We build vacuum grippers for gantries and robots that lift flat sheet and panels, often with a thin film of oil on them. The sheets sag and the stacks lean, so I need a 100 mm flat suction cup, with its stem and hose connection, that follows a face tilted up to 20 degrees any way and lets the load turn. One cup has to carry 12 kg level at -60 kPa with a safety factor of 4, worked on the nominal diameter. Some lines run at -90 kPa. Every new type gets a 1,000 N straight pull, and has to survive a 150 N upward knock at the edge of the cup. It mustn't leak, straight or tilted.

Our frames have 16.5 mm holes in 6 mm plate and take an M16 x 1.5 threaded stem. Give me at least 4 mm of height setting, because several cups work side by side. Hoses come with R1/8 taper fittings to ISO 7-1. On some frames there's only room for the hose at the end of the stem, on others only at the side, and I want one version for both. Keep the air way from the cup's hollow to the hose at least 3 mm clear at any tilt, or dust blocks it. Standing straight, without the hose fitting, it should be under 110 mm tall, and under 600 g.

The face that touches the load wears out, so a fitter must be able to renew it on the frame with hand keys. We'd make 2,000 a year. We're a CNC turning shop with a small mill, and I'll pay for one mould, no more.

The designer's answer:

**What the cup has to carry**

A 100 mm lip encloses 78.5 cm². At -60 kPa that holds 471 N, and 12 kg weighs 118 N, so the factor is 4.0 with nothing over. At -90 kPa the cup can pull 707 N, so the 1,000 N test covers the hardest pull that vacuum can put on the joint and screws. The other load case is the 150 N knock, which drives the joint against its stop.

**Decisions**

1. **Tilt comes from a ball joint.** At 20 degrees, one side of a 100 mm lip stands 100 x sin 20° = 34 mm higher than the other. A flat lip gives a few millimetres. A bellows could give 34 mm, but it would let the load sway whenever the gantry stops. A ball joint tilts and spins, and leaves the cup itself flat and stiff.

2. **The air goes through the ball.** A hose on the cup would drag on the joint at every tilt. Its port would also need a 9.7 mm thread in the edge of an 11 mm disc. So the stud is hollow, with a 3.5 mm bore, and the hose sits on the fixed stem. The ball's 5.2 mm mouth stays inside the disc's 11 mm air hole at full swing.

3. **The ball is 16 mm nominal and hangs in an acetal ring.** The stem pulls the ball up into the ring, which bears on 42 mm² of projected area. That is 118 / 42 = 2.8 MPa at the rated load and 24 MPa at the pull test, against roughly 65 MPa yield. A 14 mm ball with the same neck and swing would leave about 26 mm², or 38 MPa at the test, with much less in hand. Stainless on stainless would gall, so the ball bears on acetal above and on the greased, anodised aluminium disc below. The steel flange has a 14 mm throat, which still catches the 15.95 mm ball if the ring fails.

4. **The neck sets the swing.** A 9 mm neck meets a flared opening, 17 mm at the top, at 22 degrees. Neck and flare are then parallel and touch along a line about 4 mm long. For the knock, the weakest section is the M10 x 1 thread root just above the neck. With the stem upright, the knocked edge of the lip swings out to 50 cos 22° + 22 sin 22° = 55 mm from the stem's axis: 150 N x 55 mm = 8.2 N m on 64 mm³ gives 128 MPa. Stainless 303 yields at about 240 MPa.

5. **One O-ring seals the joint, below the ball's equator.** It sits in the disc's pocket, squeezed by about a sixth, and pushes the ball up into the ring so that the play doesn't rattle. The flange joint and its screws then lie outside the vacuum and need no seals. The play along the stem is 0.09 mm. Three turned heights, each held to ±0.02 mm, can move it between 0.03 and 0.15 mm, so I use no shims.

6. **The wearing face is a rubber pad on its own plate.** Rubber bonded straight to the disc would mean scrapping the disc, or stripping the joint, at each change. Instead the nitrile pad, 55 Shore A for grip and oil, is cured onto a 3 mm aluminium plate held by four M4 screws from below. An O-ring outside all the plate's holes seals it to the disc.

7. **The lip gives 4 mm, then cleats take the load.** Four rings of cleats stop the sheet from being sucked into the hollow and give it grip. Eight channels, at least 3 mm wide, let air cross them. The screw heads end 1 mm short of the cleats' faces. Untreated nitrile can catch on dry sheet and keep a tilted cup from lying flat, so the lip is chlorinated to slide, and the grip is left to the cleats.

8. **The stem is a hexagon with two live ports.** Separate end-port and side-port stems would mean two versions. Here both ports are tapped Rp1/8 and lead to the same bore; the unused one takes a taper plug. The side port's 11.4 mm mouth has to fit on one flat. A 21 mm hexagon has flats of 12.1 mm, while a 19 mm one has only 11.0 mm. The plug, flush in the side port, ends 0.75 mm short of the bore.

9. **The mounting thread is 25 mm long.** Take off 2.3 mm of run-out, two 6 mm nuts and the 6 mm plate, and 4.7 mm remains for height setting. Clamping the hexagon's shoulder straight against the plate would save a nut but lose that setting.

10. **The stud screws into the stem.** It has to pass up through the ring and flange before anything wider goes on. M10 x 1 engages 9 mm, a jam nut locks it, and a small O-ring round its nose seals the thread. At full tilt the jam nut clears the flange by 0.2 mm, which keeps the joint short.

**How each piece is made at 2,000 a year**

- Pad: compression moulded over the plate, in the one mould. The cleats have 10 degrees of draft. The pad is then dipped face down, 3 mm deep, to chlorinate the lip; the cleats start 4 mm up and stay as moulded.
- Pad plate: laser cut from 5052-H32 sheet, flat, with no bends.
- Disc: 6061-T6, turned, with the pocket and ball seat in one chucking so that they run true. Drilled and tapped from both sides, then anodised. All its screw holes are blind, so none leaks.
- Seat ring: turned from acetal bar, outside and seat in one chucking.
- Flange: turned from 303, then drilled and counterbored.
- Ball stud: turned from 303, with the whole ball in one chucking, then broached for a key and polished.
- Body and both kinds of nut: C360 brass hexagon bar, which suits so many threads; nickel plated.
- Bought: seven M4 x 8 socket screws, three nitrile O-rings and one DIN 906 R1/8 plug.

There is no motor, cable or sensor.

**Assembly**

1. Grease the disc's seat and lay the ball seal in its pocket.
2. Pass the stud up through ring and flange, set them on the disc, and tighten three screws to 1.5 N m with threadlocker.
3. Run on the jam nut and fit the stud seal. Screw on the body while a 4 mm key through the air hole holds the stud, then lock the jam nut.
4. Fit the plug with sealant.
5. Lay the pad seal in its groove and screw on the pad.
6. Run on the lock nuts.
7. Test for leaks upright and at full tilt, then pull-test.

To renew the pad, a fitter undoes four screws with a 3 mm key. The stem stays in the frame.

**Check against the brief**

- 12 kg at factor 4: met on the nominal 100 mm. At the inner edge of the lip's 1 mm land the diameter is 98 mm and the factor 3.8.
- Free turning: met, as the round ball has no stop about the stem's axis. Tilt of 20 degrees: not met yet. The joint swings 22 degrees, but friction can keep the cup from lying flat.
- Height under 110 mm: met, 99.5 mm.
- Mass under 600 g: about 500 g by estimate, to be weighed.
- Mounting and 4 mm of setting: met, 4.7 mm in 6 mm plate. At the cup's lowest setting the upper nut is flush with the stem's end, and its last 1 mm sits on the chamfer.
- Hose at end or side: met, by swapping fitting and plug.
- Air way of 3 mm: met from the pad's centre hole to the hose, 3.5 mm at the narrowest. Inside the hollow, the gap over a sheet drawn onto the cleats is only 2 mm high.
- 1,000 N pull: to be tested, pulling on the pad's plate, since no vacuum holds 1,000 N on a 100 mm cup. The rubber needs its own test at -90 kPa. The flange screws carry 333 N each and the pad screws 250 N.
- 150 N knock: to be tested. The stud is sound by calculation.
- No leaks, straight or tilted: to be tested.
- Renewal with hand keys: met.
- One mould: met.

**Weak spots, all still open**

- Nothing centres the joint. The empty cup stays as it was set down, because the seal's drag outweighs the cup's own tendency to level. I estimate that drag at up to 0.3 N m, so about 8 N at the lip flattens it.
- Landing at the full 22 degrees, the lip's edge is 38 mm out from the ball and 39 mm below it. With friction near 1 the cup won't slide flat: the lip must fold or the robot must give way sideways. On a face that leans 20 degrees the other way, the edge is only 22 mm out and 50 mm below, and friction of 0.45 is enough to stop it. The chlorinated lip slides more easily, but I have no figure for its friction. Before release, a spring must therefore also bring the empty cup upright against the seal's drag, which at least doubles the 8 N at the lip. Its rate and its seat have still to be worked out: at full tilt the jam nut reaches 17 mm out from the cup's axis and the flange's top ends at 19 mm, so the flange may have to grow. The cup must then pass landings on dry sheet at 20 degrees, with a new lip and with a worn one, since the treatment is only skin deep. The model doesn't yet have the spring.
- The jam nut's 0.2 mm of clearance leaves little room for wear at the stop, where neck and flange are both 303 and can gall. Both points must change before release. A neck 1 mm longer, with nut and body raised as much, gives about 1.2 mm of clearance and a height of 100.5 mm. Neck or flange also needs a hard coating, or an alloy that doesn't gall on 303. Neither change is in the model yet.

design.py (build123d, millimetres) builds the pieces and their assembly, and ends with product, the parts list, where each made piece names the folder of its shop programs. Its other words: bodies: what moves as one, the first standing still; joins: how the copies of a body hold; joints: a tree, each at 0 in the pose drawn; after: joints that move first; holds_by: the pair that keeps a setting, or hand, or load; stops: copies that meet at the end of a range; order: each copy with the way it comes from, and how far; show: about six seconds of the product at work; stands: false if it is held, hung or bolted down; mounted: what a wall, door or bench holds; comes_out: pulls right out; part_of: the larger machine; carries: the load of its use; yearly: how many are made in a year; spec: the ratings, loads, sizes and flows of such a product; turn: leaves its place by turning; tools: tool points with their payload.

FILE: design.py
"""Flat vacuum cup, 100 mm, on a sealed ball joint, with an M16 x 1.5 bulkhead stem that takes the vacuum at its end or its side."""

from math import cos, radians, sin, sqrt, tan

from build123d import *


EDGE = 0.3  # broken edges and small lead-ins
LEAD = 0.5  # lead-ins
SLIP = 0.05  # play of a pilot, off the shaft
HEX_CHAMFER = 30  # degrees, on the corners of every hexagon
POINT = 140  # degrees, carbide drills

# Pad
LIP_D = 100
LIP_RIM = 0.8
LIP_LAND = 1
PAD_H = 12
PAD_BACK_D = 80
ROOF_D = 76
ROOF_T = 6  # from the back to the hollow's roof
ROOT_R = 5  # blend of lip and roof
PAD_HOLE_D = 23
CLEAT_RINGS = (29, 42, 55, 68)  # mean diameters
CLEAT_W = 2.5
CLEAT_H = 2  # the lip gives 4 before the cleats land
CLEAT_DRAFT = 10
CHANNELS = 8  # air ways across the cleats
CHANNEL_W = 3
HEAD_ROOM_D = 9

# Pad plate, bonded into the pad
PLATE_D = 72
PLATE_T = 3
PLATE_BORE = 20.3
KEY_HOLES = 8  # the rubber keys into them
KEY_HOLE_D = 5
KEY_CIRCLE = 44
PAD_SCREWS = 4
PAD_CIRCLE = 55

# ISO 4762 M4 x 8, in flange and pad
SCREW_D = 4
SCREW_PITCH = 0.7
SCREW_L = 8  # 5 of it in the disc
SCREW_HEAD_D = 7
SCREW_HEAD_H = 4
SCREW_KEY = 3
SCREW_KEY_DEPTH = 2.2
SCREW_CLEAR_D = 4.5
SCREW_CORE_D = 3.3
SCREW_TAP_DEPTH = 8.1  # to the tap's tip; 6 of full thread behind a lead of three pitches
SCREW_DRILL_DEPTH = 9.2

# Disc
DISC_D = 83
DISC_T = 11
DISC_TOP_D = 74
DISC_BEVEL_H = 4
BOSS_D = 20  # pilot for the pad plate
BOSS_H = 2.5
POCKET_D = 18.9  # its wall squeezes the ball seal by a sixth
POCKET_DEPTH = 3.8  # its floor carries the ball seal
AIR_HOLE_D = 11  # the ball's mouth stays inside it at full swing
PAD_SEAL = (64, 2)  # O-ring between disc and pad plate, outside all their holes; bore and cord
GROOVE_D = 67  # mean; its inner wall stretches the ring a little, so that it stays in
GROOVE_W = 2.6
GROOVE_DEPTH = 1.6  # squeezes the ring by a fifth

# Flange
FLANGE_D = 43
FLANGE_T = 8
FLANGE_TOP_D = 38
FLANGE_BEVEL_H = 1.5
FLANGE_SCREWS = 3
FLANGE_CIRCLE = 29
COUNTERBORE_D = 8
COUNTERBORE_DEPTH = 5
RECESS_DEPTH = 3.5  # for the seat ring, as wide as the disc's pocket
THROAT_D = 14  # the steel backs the whole ring, and would catch the ball without it

# Ball joint: the rated load hangs in an acetal ring under the flange, at 3 MPa. The seal lies below the ball's equator and lifts it
# into that ring with about 10 N; a harder push goes into a greased seat that is turned in the disc
SWING = 22  # degrees each way, until the neck meets the flange
SEAT_D = 16
SEAT_R = 1  # blends each seat into its bore, so that no edge bears on the ball
BALL_PLAY = 0.05  # 0.09 along the stem; the disc's seat, the flange's recess and the ring's height are each turned to +-0.02
BALL_SUNK = 1  # centre below the disc's top
RING_H = 5  # what stands out of the flange is its pilot in the disc
BALL_SEAL = (15.5, 2)  # O-ring, bore and cord

# Ball stud, heights from the ball's centre
NECK_D = 9
NECK_R = 1
NECK_TOP = 12.5
STUD_D = 10  # M10 x 1
STUD_PITCH = 1
STUD_GRIP = 9  # thread inside the body; it ends short of the tap's lead
STUD_LAND_D = 8.7
NOSE_D = 5.5
NOSE_L = 1.2  # stops on the socket's floor, which squeezes the seal by a fifth
STUD_BORE = 3.5
STUD_MOUTH_D = 5.2
STUD_KEY = 4  # hexagon socket in the ball, to tighten the stud by
STUD_KEY_DEPTH = 4
KEY_PILOT_D = 4.2
KEY_PILOT_DEPTH = 5  # with room for the broach's chips
STUD_SEAL = (NOSE_D, 1.5)  # O-ring, bore and cord

# Jam nut, which locks the stud in the body
JAM_AF = 19
JAM_T = 6
JAM_FACE_D = 17.5
JAM_Z = 13.5  # its underside above the ball's centre

# Body, heights from its lower face
COLLAR_D = 19
COLLAR_L = 6
BODY_AF = 21
BODY_FACE_D = 20.5
HEX_L = 27
MOUNT_D = 16  # M16 x 1.5, for a bracket with a 16.5 hole
MOUNT_PITCH = 1.5
MOUNT_L = 25
MOUNT_CHAMFER = 1
RUN_OUT = 2.3  # the thread ends so far from the shoulder
SOCKET_CORE_D = STUD_D - STUD_PITCH
SOCKET_TAP_DEPTH = 11.5
SOCKET_DEPTH = 13
AIR_BORE_D = STUD_BORE  # right through, past the side port to the top port
# Top and side port both lead to the cup. Either takes the hose's R1/8 taper fitting and the other the plug; both seal in the thread.
PIPE_D = 9.728
PIPE_PITCH = 0.907
PIPE_CORE_D = 8.75
PIPE_TAP_DEPTH = 11  # to the tap's tip; behind a lead of three pitches it leaves the 7.4 of full thread that ISO 7-1 asks
PORT_Z = 19
PORT_MOUTH_D = 11.4
PORT_DEPTH = 12.5
TOP_MOUTH_D = 10.4
TOP_DEPTH = 18

# DIN 906 R1/8 taper plug, flush in the side port; for a hose at the side it moves to the top port
PLUG_L = 8
PLUG_TAPER = 1 / 16  # on the diameter
PLUG_KEY = 5
PLUG_KEY_DEPTH = 4

# Lock nuts
NUT_AF = BODY_AF  # from the same bar
NUT_T = 6  # thin, yet its thread bears 14 kN at 0.6 of yield
NUT_FACE_D = 20
NUT_GAP = 5.5  # from the hexagon's shoulder to the lower nut
BRACKET_T = 6  # the user's, between the nuts

STEM_TILT = SWING
STEM_SPIN = 5
JAM_TURN = -16
LOWER_NUT_TURN = -40
UPPER_NUT_TURN = -23
FLANGE_TURN = -5

# Sizes that follow
PLATE_Z = PAD_H - PLATE_T
FLANGE_Z = PAD_H + DISC_T
BALL_Z = FLANGE_Z - BALL_SUNK
SEAL_Z = FLANGE_Z - POCKET_DEPTH + BALL_SEAL[1] / 2
RING_TOP = BALL_SUNK + RECESS_DEPTH
BALL_D = SEAT_D - BALL_PLAY
BALL_END = -sqrt(BALL_D**2 - STUD_MOUTH_D**2) / 2
PILOT_D = POCKET_D - SLIP
OPENING_D = NECK_D / cos(radians(SWING)) + 2 * (FLANGE_T + BALL_SUNK) * tan(radians(SWING))
THROAT_TOP = FLANGE_T - (OPENING_D - THROAT_D) / 2 / tan(radians(SWING))
BODY_Z = JAM_Z + JAM_T
STUD_THREAD_TOP = BODY_Z + STUD_GRIP
STUD_TOP = BODY_Z + SOCKET_DEPTH
SHOULDER = COLLAR_L + HEX_L
BODY_L = SHOULDER + MOUNT_L
NUT_Z = BODY_Z + SHOULDER + NUT_GAP
KEY_TURN = 180 / KEY_HOLES
UP, DOWN = (Align.CENTER, Align.CENTER, Align.MIN), (Align.CENTER, Align.CENTER, Align.MAX)


def corner_d(af):
    """A hexagon's size over its corners."""
    return af / cos(radians(30))


def corner_drop(af, face_d):
    """How far the chamfer that starts at face_d runs down a hexagon's corners."""
    return (corner_d(af) - face_d) / 2 * tan(radians(HEX_CHAMFER))


def point_h(d):
    """The height of a drill's point."""
    return d / 2 / tan(radians(POINT / 2))


def on_sphere(d, r):
    """The height over the centre at which a sphere of diameter d has the radius r."""
    return sqrt(d * d / 4 - r * r)


def hexagon(af, face_d, length):
    """A length of hexagon bar on z = 0, with its corners chamfered at both ends."""
    r, drop = corner_d(af) / 2, corner_drop(af, face_d)
    with BuildPart() as bar:
        with BuildSketch():
            RegularPolygon(af / 2, 6, major_radius=False)
        extrude(amount=length)
        with BuildSketch(Plane.XZ):
            Polygon((face_d / 2, 0), (2 * r - face_d / 2, 0), (2 * r - face_d / 2, 2 * drop), align=None)
            Polygon((face_d / 2, length), (2 * r - face_d / 2, length - 2 * drop), (2 * r - face_d / 2, length), align=None)
        revolve(axis=Axis.Z, mode=Mode.SUBTRACT)
    return bar.part


def tapped_hole(mouth_d, d, tap_depth, core_d, depth):
    """The room of a countersunk, tapped blind hole, from z = 0 down."""
    with BuildPart() as hole:
        with BuildSketch(Plane.XZ):
            Polygon((0, 0), (0, -depth - point_h(core_d)), (core_d / 2, -depth), (core_d / 2, -tap_depth), (d / 2, -tap_depth),
                    (d / 2, (d - mouth_d) / 2), (mouth_d / 2, 0), align=None)
        revolve(axis=Axis.Z)
    return hole.part


def make_pad():
    """Nitrile, 55 Shore A, cured onto the pad plate. Origin: the middle of its back."""
    flare, cleat_z = CLEAT_H * tan(radians(CLEAT_DRAFT)), -ROOF_T - CLEAT_H / 2
    with BuildPart() as channel:
        with BuildSketch(Plane.YZ), Locations((0, cleat_z)):
            Trapezoid(CHANNEL_W + 2 * flare, CLEAT_H, 90 - CLEAT_DRAFT)
        extrude(amount=ROOF_D / 2)
    with BuildPart() as cleats:
        with BuildSketch(Plane.XZ), Locations(*[(d / 2, cleat_z) for d in CLEAT_RINGS]):
            Trapezoid(CLEAT_W + 2 * flare, CLEAT_H, 90 - CLEAT_DRAFT, rotation=180)
        revolve(axis=Axis.Z)
        with PolarLocations(0, CHANNELS):
            add(channel.part, mode=Mode.SUBTRACT)
    with BuildPart() as pad:
        with BuildSketch(Plane.XZ) as section:
            Polygon((PAD_HOLE_D / 2, -ROOF_T), (ROOF_D / 2, -ROOF_T), (LIP_D / 2 - LIP_LAND, -PAD_H), (LIP_D / 2, -PAD_H), (LIP_D / 2, LIP_RIM - PAD_H),
                    (PAD_BACK_D / 2, 0), (PLATE_D / 2, 0), (PLATE_D / 2, -PLATE_T), (PAD_HOLE_D / 2, -PLATE_T), align=None)
            fillet(section.vertices().sort_by_distance((ROOF_D / 2, -ROOF_T))[0], ROOT_R)
        revolve(axis=Axis.Z)
        add(cleats.part)
        with PolarLocations(KEY_CIRCLE / 2, KEY_HOLES, KEY_TURN):
            Cylinder(KEY_HOLE_D / 2, PLATE_T, align=DOWN)
        with PolarLocations(PAD_CIRCLE / 2, PAD_SCREWS):
            Cylinder(HEAD_ROOM_D / 2, PAD_H, align=DOWN, mode=Mode.SUBTRACT)
    return pad.part


def make_pad_plate():
    """Carries the pad and bears on the disc, metal on metal. Origin: the middle of its underside."""
    with BuildPart() as plate:
        with BuildSketch():
            Circle(PLATE_D / 2)
            Circle(PLATE_BORE / 2, mode=Mode.SUBTRACT)
            with PolarLocations(PAD_CIRCLE / 2, PAD_SCREWS):
                Circle(SCREW_CLEAR_D / 2, mode=Mode.SUBTRACT)
            with PolarLocations(KEY_CIRCLE / 2, KEY_HOLES, KEY_TURN):
                Circle(KEY_HOLE_D / 2, mode=Mode.SUBTRACT)
        extrude(amount=PLATE_T)
    return plate.part


def make_disc():
    """Backs the pad; its pocket holds the ball seal, over the ball's lower seat. Origin: the middle of the face on the pad."""
    floor, centre = DISC_T - POCKET_DEPTH, DISC_T - BALL_SUNK
    mouth = (on_sphere(SEAT_D, centre - floor), floor)
    foot = (AIR_HOLE_D / 2, centre - on_sphere(SEAT_D, AIR_HOLE_D / 2))
    screw_hole = tapped_hole(SCREW_CLEAR_D, SCREW_D, SCREW_TAP_DEPTH, SCREW_CORE_D, SCREW_DRILL_DEPTH)
    with BuildPart() as disc:
        with BuildSketch(Plane.XZ) as section:
            with BuildLine():
                Polyline(foot, (AIR_HOLE_D / 2, LEAD - BOSS_H), (AIR_HOLE_D / 2 + LEAD, -BOSS_H), (BOSS_D / 2 - LEAD, -BOSS_H), (BOSS_D / 2, LEAD - BOSS_H),
                         (BOSS_D / 2, 0), (DISC_D / 2 - LEAD, 0), (DISC_D / 2, LEAD), (DISC_D / 2, DISC_T - DISC_BEVEL_H), (DISC_TOP_D / 2, DISC_T),
                         (POCKET_D / 2 + EDGE, DISC_T), (POCKET_D / 2, DISC_T - LEAD), (POCKET_D / 2, floor), mouth)
                RadiusArc(mouth, foot, SEAT_D / 2)
            make_face()
            fillet(section.vertices().sort_by_distance(foot)[0], SEAT_R)
            with Locations((GROOVE_D / 2, GROOVE_DEPTH / 2)):
                Rectangle(GROOVE_W, GROOVE_DEPTH, mode=Mode.SUBTRACT)
        revolve(axis=Axis.Z)
        with Locations((0, 0, DISC_T)), PolarLocations(FLANGE_CIRCLE / 2, FLANGE_SCREWS):
            add(screw_hole, mode=Mode.SUBTRACT)
        with PolarLocations(PAD_CIRCLE / 2, PAD_SCREWS):
            add(screw_hole, rotation=(180, 0, 0), mode=Mode.SUBTRACT)
    return disc.part


def make_seat_ring():
    """The ball's upper seat, which carries the load; its underside shuts the seal's groove. Origin: the ball's centre."""
    under = RING_TOP - RING_H
    equator, throat = (SEAT_D / 2, 0), (THROAT_D / 2, on_sphere(SEAT_D, THROAT_D / 2))
    with BuildPart() as ring:
        with BuildSketch(Plane.XZ) as section:
            with BuildLine():
                Polyline(equator, (SEAT_D / 2, under), (PILOT_D / 2 - EDGE, under), (PILOT_D / 2, under + EDGE), (PILOT_D / 2, RING_TOP - LEAD),
                         (PILOT_D / 2 - LEAD, RING_TOP), (THROAT_D / 2, RING_TOP), throat)
                RadiusArc(throat, equator, SEAT_D / 2)
            make_face()
            fillet(section.vertices().sort_by_distance(throat)[0], SEAT_R)
        revolve(axis=Axis.Z)
    return ring.part


def make_flange():
    """Holds the seat ring down over the ball; its flared opening is the stop. Origin: the middle of the face on the disc."""
    with BuildPart() as flange:
        with BuildSketch(Plane.XZ):
            Polygon((POCKET_D / 2 + EDGE, 0), (FLANGE_D / 2 - EDGE, 0), (FLANGE_D / 2, EDGE), (FLANGE_D / 2, FLANGE_T - FLANGE_BEVEL_H),
                    (FLANGE_TOP_D / 2, FLANGE_T), (OPENING_D / 2, FLANGE_T), (THROAT_D / 2, THROAT_TOP), (THROAT_D / 2, RECESS_DEPTH),
                    (POCKET_D / 2, RECESS_DEPTH), (POCKET_D / 2, EDGE), align=None)
        revolve(axis=Axis.Z)
        with Locations((0, 0, FLANGE_T)), PolarLocations(FLANGE_CIRCLE / 2, FLANGE_SCREWS):
            CounterBoreHole(SCREW_CLEAR_D / 2, COUNTERBORE_D / 2, COUNTERBORE_DEPTH)
            CounterSinkHole(SCREW_CLEAR_D / 2, COUNTERBORE_D / 2 + EDGE, counter_sink_angle=90)
    return flange.part


def make_ball_stud():
    """Hollow ball, neck, thread and sealing nose. Origin: the ball's centre."""
    bore, pilot, step = STUD_BORE / 2, KEY_PILOT_D / 2, STUD_TOP - NOSE_L
    end, root = (STUD_MOUTH_D / 2, BALL_END), (NECK_D / 2, on_sphere(BALL_D, NECK_D / 2))
    run_in = (STUD_D - STUD_LAND_D) / 2
    with BuildPart() as stud:
        with BuildSketch(Plane.XZ) as section:
            with BuildLine():
                Polyline(root, (NECK_D / 2, NECK_TOP), (STUD_D / 2, NECK_TOP + (STUD_D - NECK_D) / 2), (STUD_D / 2, STUD_THREAD_TOP - run_in),
                         (STUD_LAND_D / 2, STUD_THREAD_TOP), (STUD_LAND_D / 2, step), (NOSE_D / 2, step), (NOSE_D / 2, STUD_TOP - EDGE),
                         (NOSE_D / 2 - EDGE, STUD_TOP), (bore, STUD_TOP), (bore, BALL_END + KEY_PILOT_DEPTH + point_h(KEY_PILOT_D - STUD_BORE)),
                         (pilot, BALL_END + KEY_PILOT_DEPTH), (pilot, BALL_END + STUD_MOUTH_D / 2 - pilot), end)
                ThreePointArc(end, (BALL_D / 2, 0), root)
            make_face()
            fillet([section.vertices().sort_by_distance(p)[0] for p in (root, (NECK_D / 2, NECK_TOP))], NECK_R)
        revolve(axis=Axis.Z)
        with BuildSketch(Plane.XY.offset(BALL_END)):
            RegularPolygon(STUD_KEY / 2 + SLIP, 6, major_radius=False)
        extrude(amount=STUD_KEY_DEPTH, mode=Mode.SUBTRACT)
    return stud.part


def make_body():
    """Hexagon stem with one vacuum port in its end and one on +y. Origin: the middle of the face on the jam nut."""
    bar = hexagon(BODY_AF, BODY_FACE_D, HEX_L)
    side_port = tapped_hole(PORT_MOUTH_D, PIPE_D, PIPE_TAP_DEPTH, PIPE_CORE_D, PORT_DEPTH)
    top_port = tapped_hole(TOP_MOUTH_D, PIPE_D, PIPE_TAP_DEPTH, PIPE_CORE_D, TOP_DEPTH)
    with BuildPart() as body:
        with BuildSketch(Plane.XZ):
            Polygon((0, 0), (COLLAR_D / 2 - EDGE, 0), (COLLAR_D / 2, EDGE), (COLLAR_D / 2, SHOULDER), (MOUNT_D / 2, SHOULDER),
                    (MOUNT_D / 2, BODY_L - MOUNT_CHAMFER), (MOUNT_D / 2 - MOUNT_CHAMFER, BODY_L), (0, BODY_L), align=None)
        revolve(axis=Axis.Z)
        with Locations((0, 0, COLLAR_L)):
            add(bar)
        with BuildSketch(Plane.XZ):  # socket for the stud, and the air bore
            Polygon((0, 0), (STUD_D / 2 + EDGE, 0), (STUD_D / 2, EDGE), (STUD_D / 2, SOCKET_TAP_DEPTH), (SOCKET_CORE_D / 2, SOCKET_TAP_DEPTH),
                    (SOCKET_CORE_D / 2, SOCKET_DEPTH), (AIR_BORE_D / 2, SOCKET_DEPTH), (AIR_BORE_D / 2, BODY_L), (0, BODY_L), align=None)
        revolve(axis=Axis.Z, mode=Mode.SUBTRACT)
        with Locations((0, 0, BODY_L)):
            add(top_port, mode=Mode.SUBTRACT)
        with Locations((0, BODY_AF / 2, PORT_Z)):
            add(side_port, rotation=(-90, 0, 0), mode=Mode.SUBTRACT)
    return body.part


def thin_nut(af, face_d, thickness, d):
    """A thin hexagon nut on z = 0, countersunk on both sides."""
    bar = hexagon(af, face_d, thickness)
    with BuildPart() as nut:
        add(bar)
        with BuildSketch(Plane.XZ):
            Polygon((0, 0), (d / 2 + EDGE, 0), (d / 2, EDGE), (d / 2, thickness - EDGE), (d / 2 + EDGE, thickness), (0, thickness), align=None)
        revolve(axis=Axis.Z, mode=Mode.SUBTRACT)
    return nut.part


def make_lock_nut():
    return thin_nut(NUT_AF, NUT_FACE_D, NUT_T, MOUNT_D)


def make_jam_nut():
    return thin_nut(JAM_AF, JAM_FACE_D, JAM_T, STUD_D)


def make_screw():
    """Origin: the middle of the face under the head."""
    with BuildPart() as screw:
        Cylinder(SCREW_HEAD_D / 2, SCREW_HEAD_H, align=UP)
        with Locations((0, 0, -SCREW_L)):
            Cylinder(SCREW_D / 2, SCREW_L, align=UP)
        rims = screw.edges().filter_by(GeomType.CIRCLE).sort_by(Axis.Z)
        chamfer([rims[0], rims[-1]], SCREW_PITCH / 2)
        with BuildSketch(Plane.XY.offset(SCREW_HEAD_H)):
            RegularPolygon(SCREW_KEY / 2, 6, major_radius=False)
        extrude(amount=-SCREW_KEY_DEPTH, mode=Mode.SUBTRACT)
    return screw.part


def make_port_plug():
    """Origin: the middle of its outer end."""
    flare = PLUG_TAPER * PLUG_L / 4
    with BuildPart() as plug:
        Cone(PIPE_D / 2 - flare, PIPE_D / 2 + flare, PLUG_L, align=DOWN)
        chamfer(plug.edges().filter_by(GeomType.CIRCLE), LEAD)
        with BuildSketch():
            RegularPolygon(PLUG_KEY / 2, 6, major_radius=False)
        extrude(amount=-PLUG_KEY_DEPTH, mode=Mode.SUBTRACT)
    return plug.part


def o_ring(bore, cord):
    with BuildPart() as ring:
        Torus((bore + cord) / 2, cord / 2)
    return ring.part


def make_ball_seal():
    return o_ring(*BALL_SEAL)


def make_pad_seal():
    return o_ring(*PAD_SEAL)


def make_stud_seal():
    return o_ring(*STUD_SEAL)


PIVOT = [0, 0, BALL_Z]
CUP = Rot(0, 0, FLANGE_TURN)
STEM = Pos(*PIVOT) * Rot(-STEM_TILT, 0, STEM_SPIN)
STEM_AXIS = [0, sin(radians(STEM_TILT)), cos(radians(STEM_TILT))]

if __name__ == "__main__":
    screw, lock_nut = make_screw(), make_lock_nut()
    assembly = Compound(children=[
        CUP * Pos(0, 0, PAD_H) * make_pad(),  # Pad-1
        CUP * Pos(0, 0, PLATE_Z) * make_pad_plate(),  # Pad plate-1
        *[CUP * at * Pos(0, 0, PLATE_Z) * Rot(180, 0, 0) * screw for at in PolarLocations(PAD_CIRCLE / 2, PAD_SCREWS)],  # Pad screw
        CUP * Pos(0, 0, PAD_H + GROOVE_DEPTH / 2) * make_pad_seal(),  # Pad seal-1
        CUP * Pos(0, 0, PAD_H) * make_disc(),  # Disc-1
        CUP * Pos(0, 0, SEAL_Z) * make_ball_seal(),  # Ball seal-1
        CUP * Pos(0, 0, BALL_Z) * make_seat_ring(),  # Seat ring-1
        CUP * Pos(0, 0, FLANGE_Z) * make_flange(),  # Flange-1
        *[CUP * at * Pos(0, 0, FLANGE_Z + FLANGE_T - COUNTERBORE_DEPTH) * screw for at in PolarLocations(FLANGE_CIRCLE / 2, FLANGE_SCREWS)],  # Flange screw
        STEM * make_ball_stud(),  # Ball stud-1
        STEM * Pos(0, 0, JAM_Z) * Rot(0, 0, JAM_TURN) * make_jam_nut(),  # Jam nut-1
        STEM * Pos(0, 0, STUD_TOP - NOSE_L / 2) * make_stud_seal(),  # Stud seal-1
        STEM * Pos(0, 0, BODY_Z) * make_body(),  # Body-1
        STEM * Pos(0, BODY_AF / 2, BODY_Z + PORT_Z) * Rot(-90, 0, 0) * make_port_plug(),  # Port plug-1
        STEM * Pos(0, 0, NUT_Z) * Rot(0, 0, LOWER_NUT_TURN) * lock_nut,  # Lock nut-1
        STEM * Pos(0, 0, NUT_Z + NUT_T) * Rot(0, 0, UPPER_NUT_TURN) * lock_nut,  # Lock nut-2
    ])


def on_stem(x, y, z):
    """A point of the stem, given from the ball's centre, as it stands."""
    return list((STEM * Pos(x, y, z)).position)


def thread(male, d, pitch, start, end):
    return {"male": male, "d": d, "pitch": pitch, "from": start, "to": end}


def turns(mm):
    """Degrees that a lock nut turns to travel so far."""
    return 360 * mm / MOUNT_PITCH


PAD_SCREW_COPIES = [f"Pad screw-{k + 1}" for k in range(PAD_SCREWS)]
FLANGE_SCREW_COPIES = [f"Flange screw-{k + 1}" for k in range(FLANGE_SCREWS)]
PORT_AXIS = [a - b for a, b in zip(on_stem(0, 1, 0), PIVOT)]
SQUARE = -STEM_TILT  # the lean at which the stem stands square on the cup
NUT_DOWN = NUT_GAP - RUN_OUT
NUT_UP = MOUNT_L - NUT_GAP - 2 * NUT_T
PAYLOAD_KG = 12  # level; 471 N at -60 kPa on the nominal 100 mm, over a safety factor of 4
PROOF_N = 1000  # pull test of joint and screws
KNOCK_N = 150

product = {
    "name": "Vacuum suction cup, 100 mm, with ball-joint stem",
    "yearly": 2000,
    "pieces": {
        "Pad": {"folder": "pad", "material": "rubber NBR", "finish": "black rubber"},
        "Pad plate": {"folder": "pad_plate", "material": "aluminium 5052-H32", "finish": "aluminium"},
        "Disc": {"folder": "disc", "material": "aluminium 6061-T6", "finish": "#e2e5dc matt anodised aluminium"},
        "Seat ring": {"folder": "seat_ring", "material": "acetal (POM)", "finish": "black plastic"},
        "Flange": {"folder": "flange", "material": "stainless steel 303", "finish": "polished stainless steel"},
        "Ball stud": {"folder": "ball_stud", "material": "stainless steel 303", "finish": "polished stainless steel",
                      "threads": [thread(True, STUD_D, STUD_PITCH, [0, 0, NECK_TOP], [0, 0, STUD_THREAD_TOP])]},
        "Body": {"folder": "body", "material": "brass C360", "finish": "nickel",
                 "threads": [thread(True, MOUNT_D, MOUNT_PITCH, [0, 0, SHOULDER + RUN_OUT], [0, 0, BODY_L]),
                             thread(False, STUD_D, STUD_PITCH, [0, 0, 0], [0, 0, SOCKET_TAP_DEPTH]),
                             thread(False, PIPE_D, PIPE_PITCH, [0, 0, BODY_L], [0, 0, BODY_L - PIPE_TAP_DEPTH]),
                             thread(False, PIPE_D, PIPE_PITCH, [0, BODY_AF / 2, PORT_Z], [0, BODY_AF / 2 - PIPE_TAP_DEPTH, PORT_Z])]},
        "Lock nut": {"folder": "lock_nut", "material": "brass C360", "finish": "nickel",
                     "threads": [thread(False, MOUNT_D, MOUNT_PITCH, [0, 0, 0], [0, 0, NUT_T])]},
        "Jam nut": {"folder": "jam_nut", "material": "brass C360", "finish": "nickel",
                    "threads": [thread(False, STUD_D, STUD_PITCH, [0, 0, 0], [0, 0, JAM_T])]},
        "Flange screw": {"bought": "ISO4762 M4x8", "finish": "stainless steel"},
        "Pad screw": {"bought": "ISO4762 M4x8", "finish": "stainless steel"},
        "Ball seal": {"bought": "ORING 15.5x2", "material": "rubber NBR"},
        "Stud seal": {"bought": "ORING 5.5x1.5", "material": "rubber NBR"},
        "Pad seal": {"bought": "ORING 64x2", "material": "rubber NBR"},
        "Port plug": {"bought": "taper screw plug DIN906 R1/8, steel, hexagon socket 5", "material": "mild steel S235", "finish": "blackened steel", "grams": 3.6,
                      "threads": [{**thread(True, PIPE_D, PIPE_PITCH, [0, 0, 0], [0, 0, -PLUG_L]), "taper": "1:16"}]},
    },
    # The lip gives 4 mm under vacuum; it is soft rubber and has no joint of its own
    "bodies": {
        "cup": ["Pad-1", "Pad plate-1", "Pad seal-1", "Disc-1", "Seat ring-1", "Ball seal-1", "Flange-1", *PAD_SCREW_COPIES, *FLANGE_SCREW_COPIES],
        "stem": ["Ball stud-1", "Jam nut-1", "Stud seal-1", "Body-1", "Port plug-1"],
        "lower nut": ["Lock nut-1"],
        "upper nut": ["Lock nut-2"],
    },
    "joins": [["Pad-1", "Pad plate-1", "overmould"]],
    "joints": [
        # The swing is a cone of 22 degrees about the cup's axis and the turn has no end; the ranges are taken one by one from upright
        {"name": "swivel", "type": "ball", "on": "cup", "moves": "stem", "at": PIVOT, "axis": STEM_AXIS,
         "range": {"tilt": [-SWING, SWING], "lean": [SQUARE - SWING, SQUARE + SWING], "turn": [-180, 180]},
         "after": {"swivel.lean": SQUARE}, "holds_by": "load"},  # it follows the load; no spring centres it, and the seal's drag keeps the empty cup as it was set down
        # The nuts run down to the thread's run-out, and lock each other through the bracket.
        {"name": "height", "type": "screw", "on": "stem", "moves": "lower nut", "at": on_stem(0, 0, NUT_Z), "axis": STEM_AXIS, "pitch": MOUNT_PITCH,
         "range": [-turns(NUT_DOWN), turns(NUT_UP + 2 * NUT_T)], "after": {"clamp": turns(NUT_UP + 2 * NUT_T)}, "comes_out": True},
        {"name": "clamp", "type": "screw", "on": "stem", "moves": "upper nut", "at": on_stem(0, 0, NUT_Z + NUT_T), "axis": STEM_AXIS, "pitch": MOUNT_PITCH,
         "range": [-turns(NUT_DOWN), turns(NUT_UP + 2 * NUT_T)], "after": {"height": -turns(NUT_DOWN)}, "comes_out": True},
    ],
    "stops": [{"joint": "swivel.lean", "at": SQUARE + way * SWING, "between": ["Ball stud-1", "Flange-1"]} for way in (-1, 1)],
    "part_of": "robot vacuum gripper",
    # No drives and no cables: every axis is passive, and the only supply is vacuum of -60 to -90 kPa at the top port.
    "tools": [{"on": "Pad-1", "at": [0, 0, 0], "payload_kg": PAYLOAD_KG}],
    "order": [
        {"put": ["Disc-1"]},
        {"put": ["Ball seal-1"], "from": [0, 0, 1], "travel": 20},
        {"group": "ball", "steps": [
            {"put": ["Flange-1"]},
            {"put": FLANGE_SCREW_COPIES, "from": [0, 0, 1], "travel": 20},
            {"put": ["Seat ring-1"], "from": [0, 0, -1], "travel": 10},
            {"put": ["Ball stud-1"], "turn": {"at": PIVOT, "axis": [1, 0, 0], "angle": STEM_TILT}, "from": [0, 0, -1], "travel": 45}]},
        {"put": ["@ball"], "from": [0, 0, 1], "travel": 20},  # screws to 1.5 N m, with threadlocker
        {"put": ["Jam nut-1"], "from": STEM_AXIS, "travel": 30},
        {"put": ["Stud seal-1"], "from": STEM_AXIS, "travel": 15},
        {"put": ["Body-1"], "from": STEM_AXIS, "travel": 25},  # hand-tight, against a key through the disc's air hole; then the jam nut locks it
        {"put": ["Port plug-1"], "from": PORT_AXIS, "travel": 15},  # with thread sealant
        {"put": ["Pad seal-1"], "from": [0, 0, -1], "travel": 15},
        # The rubber is cured onto the plate in the mould, and the two come as one
        {"group": "pad", "steps": [{"put": ["Pad plate-1"]}, {"put": ["Pad-1"], "from": [0, 0, -1], "travel": 15}]},
        {"put": ["@pad"], "from": [0, 0, -1], "travel": 20},
        {"put": PAD_SCREW_COPIES, "from": [0, 0, -1], "travel": 25},  # to 1.5 N m, with threadlocker
        {"put": ["Lock nut-1"], "from": STEM_AXIS, "travel": 30},
        {"put": ["Lock nut-2"], "from": STEM_AXIS, "travel": 25},
    ],
    "show": [
        {"move": {"clamp": turns(BRACKET_T - NUT_DOWN), "height": -turns(NUT_DOWN)}, "seconds": 1.2},
        {"move": {"swivel.lean": SQUARE}, "seconds": 0.6},
        {"move": {"swivel.tilt": SWING}, "seconds": 0.6},
        {"move": {"swivel.tilt": -SWING}, "seconds": 0.9},
        {"move": {"swivel.tilt": 0}, "seconds": 0.5},
        {"move": {"swivel.turn": 180}, "seconds": 1},
        {"move": {"swivel.lean": SQUARE - SWING}, "seconds": 0.6},
        {"move": {"swivel.lean": 0}, "seconds": 1},
    ],
    "stands": False,
    "mounted": ["Lock nut-1", "Lock nut-2"],  # the user's bracket is clamped between them; without it they lie against each other
    "carries": [{"on": ["Pad plate-1"], "newtons": PAYLOAD_KG * 9.81}],  # the load acts as air pressure over the whole cup
    "spec": {
        "grams": 500,
        "mates": [["Body-1", "M16x1.5"], ["Body-1", "Rp1/8"]],
        "loads": [{"on": "Pad plate-1", "newtons": PROOF_N, "way": [0, 0, -1], "at": [0, 0, PLATE_Z]},
                  {"on": "Disc-1", "newtons": KNOCK_N, "way": [0, 0, 1], "at": [0, DISC_D / 2, PAD_H]}],  # a knock that drives the neck into its stop
        "flows": [{"of": "air", "bar": -0.6, "in": [0, 0, PAD_H - ROOF_T], "out": on_stem(0, 0, BODY_Z + BODY_L - 1), "bore": 3}],
    },
}
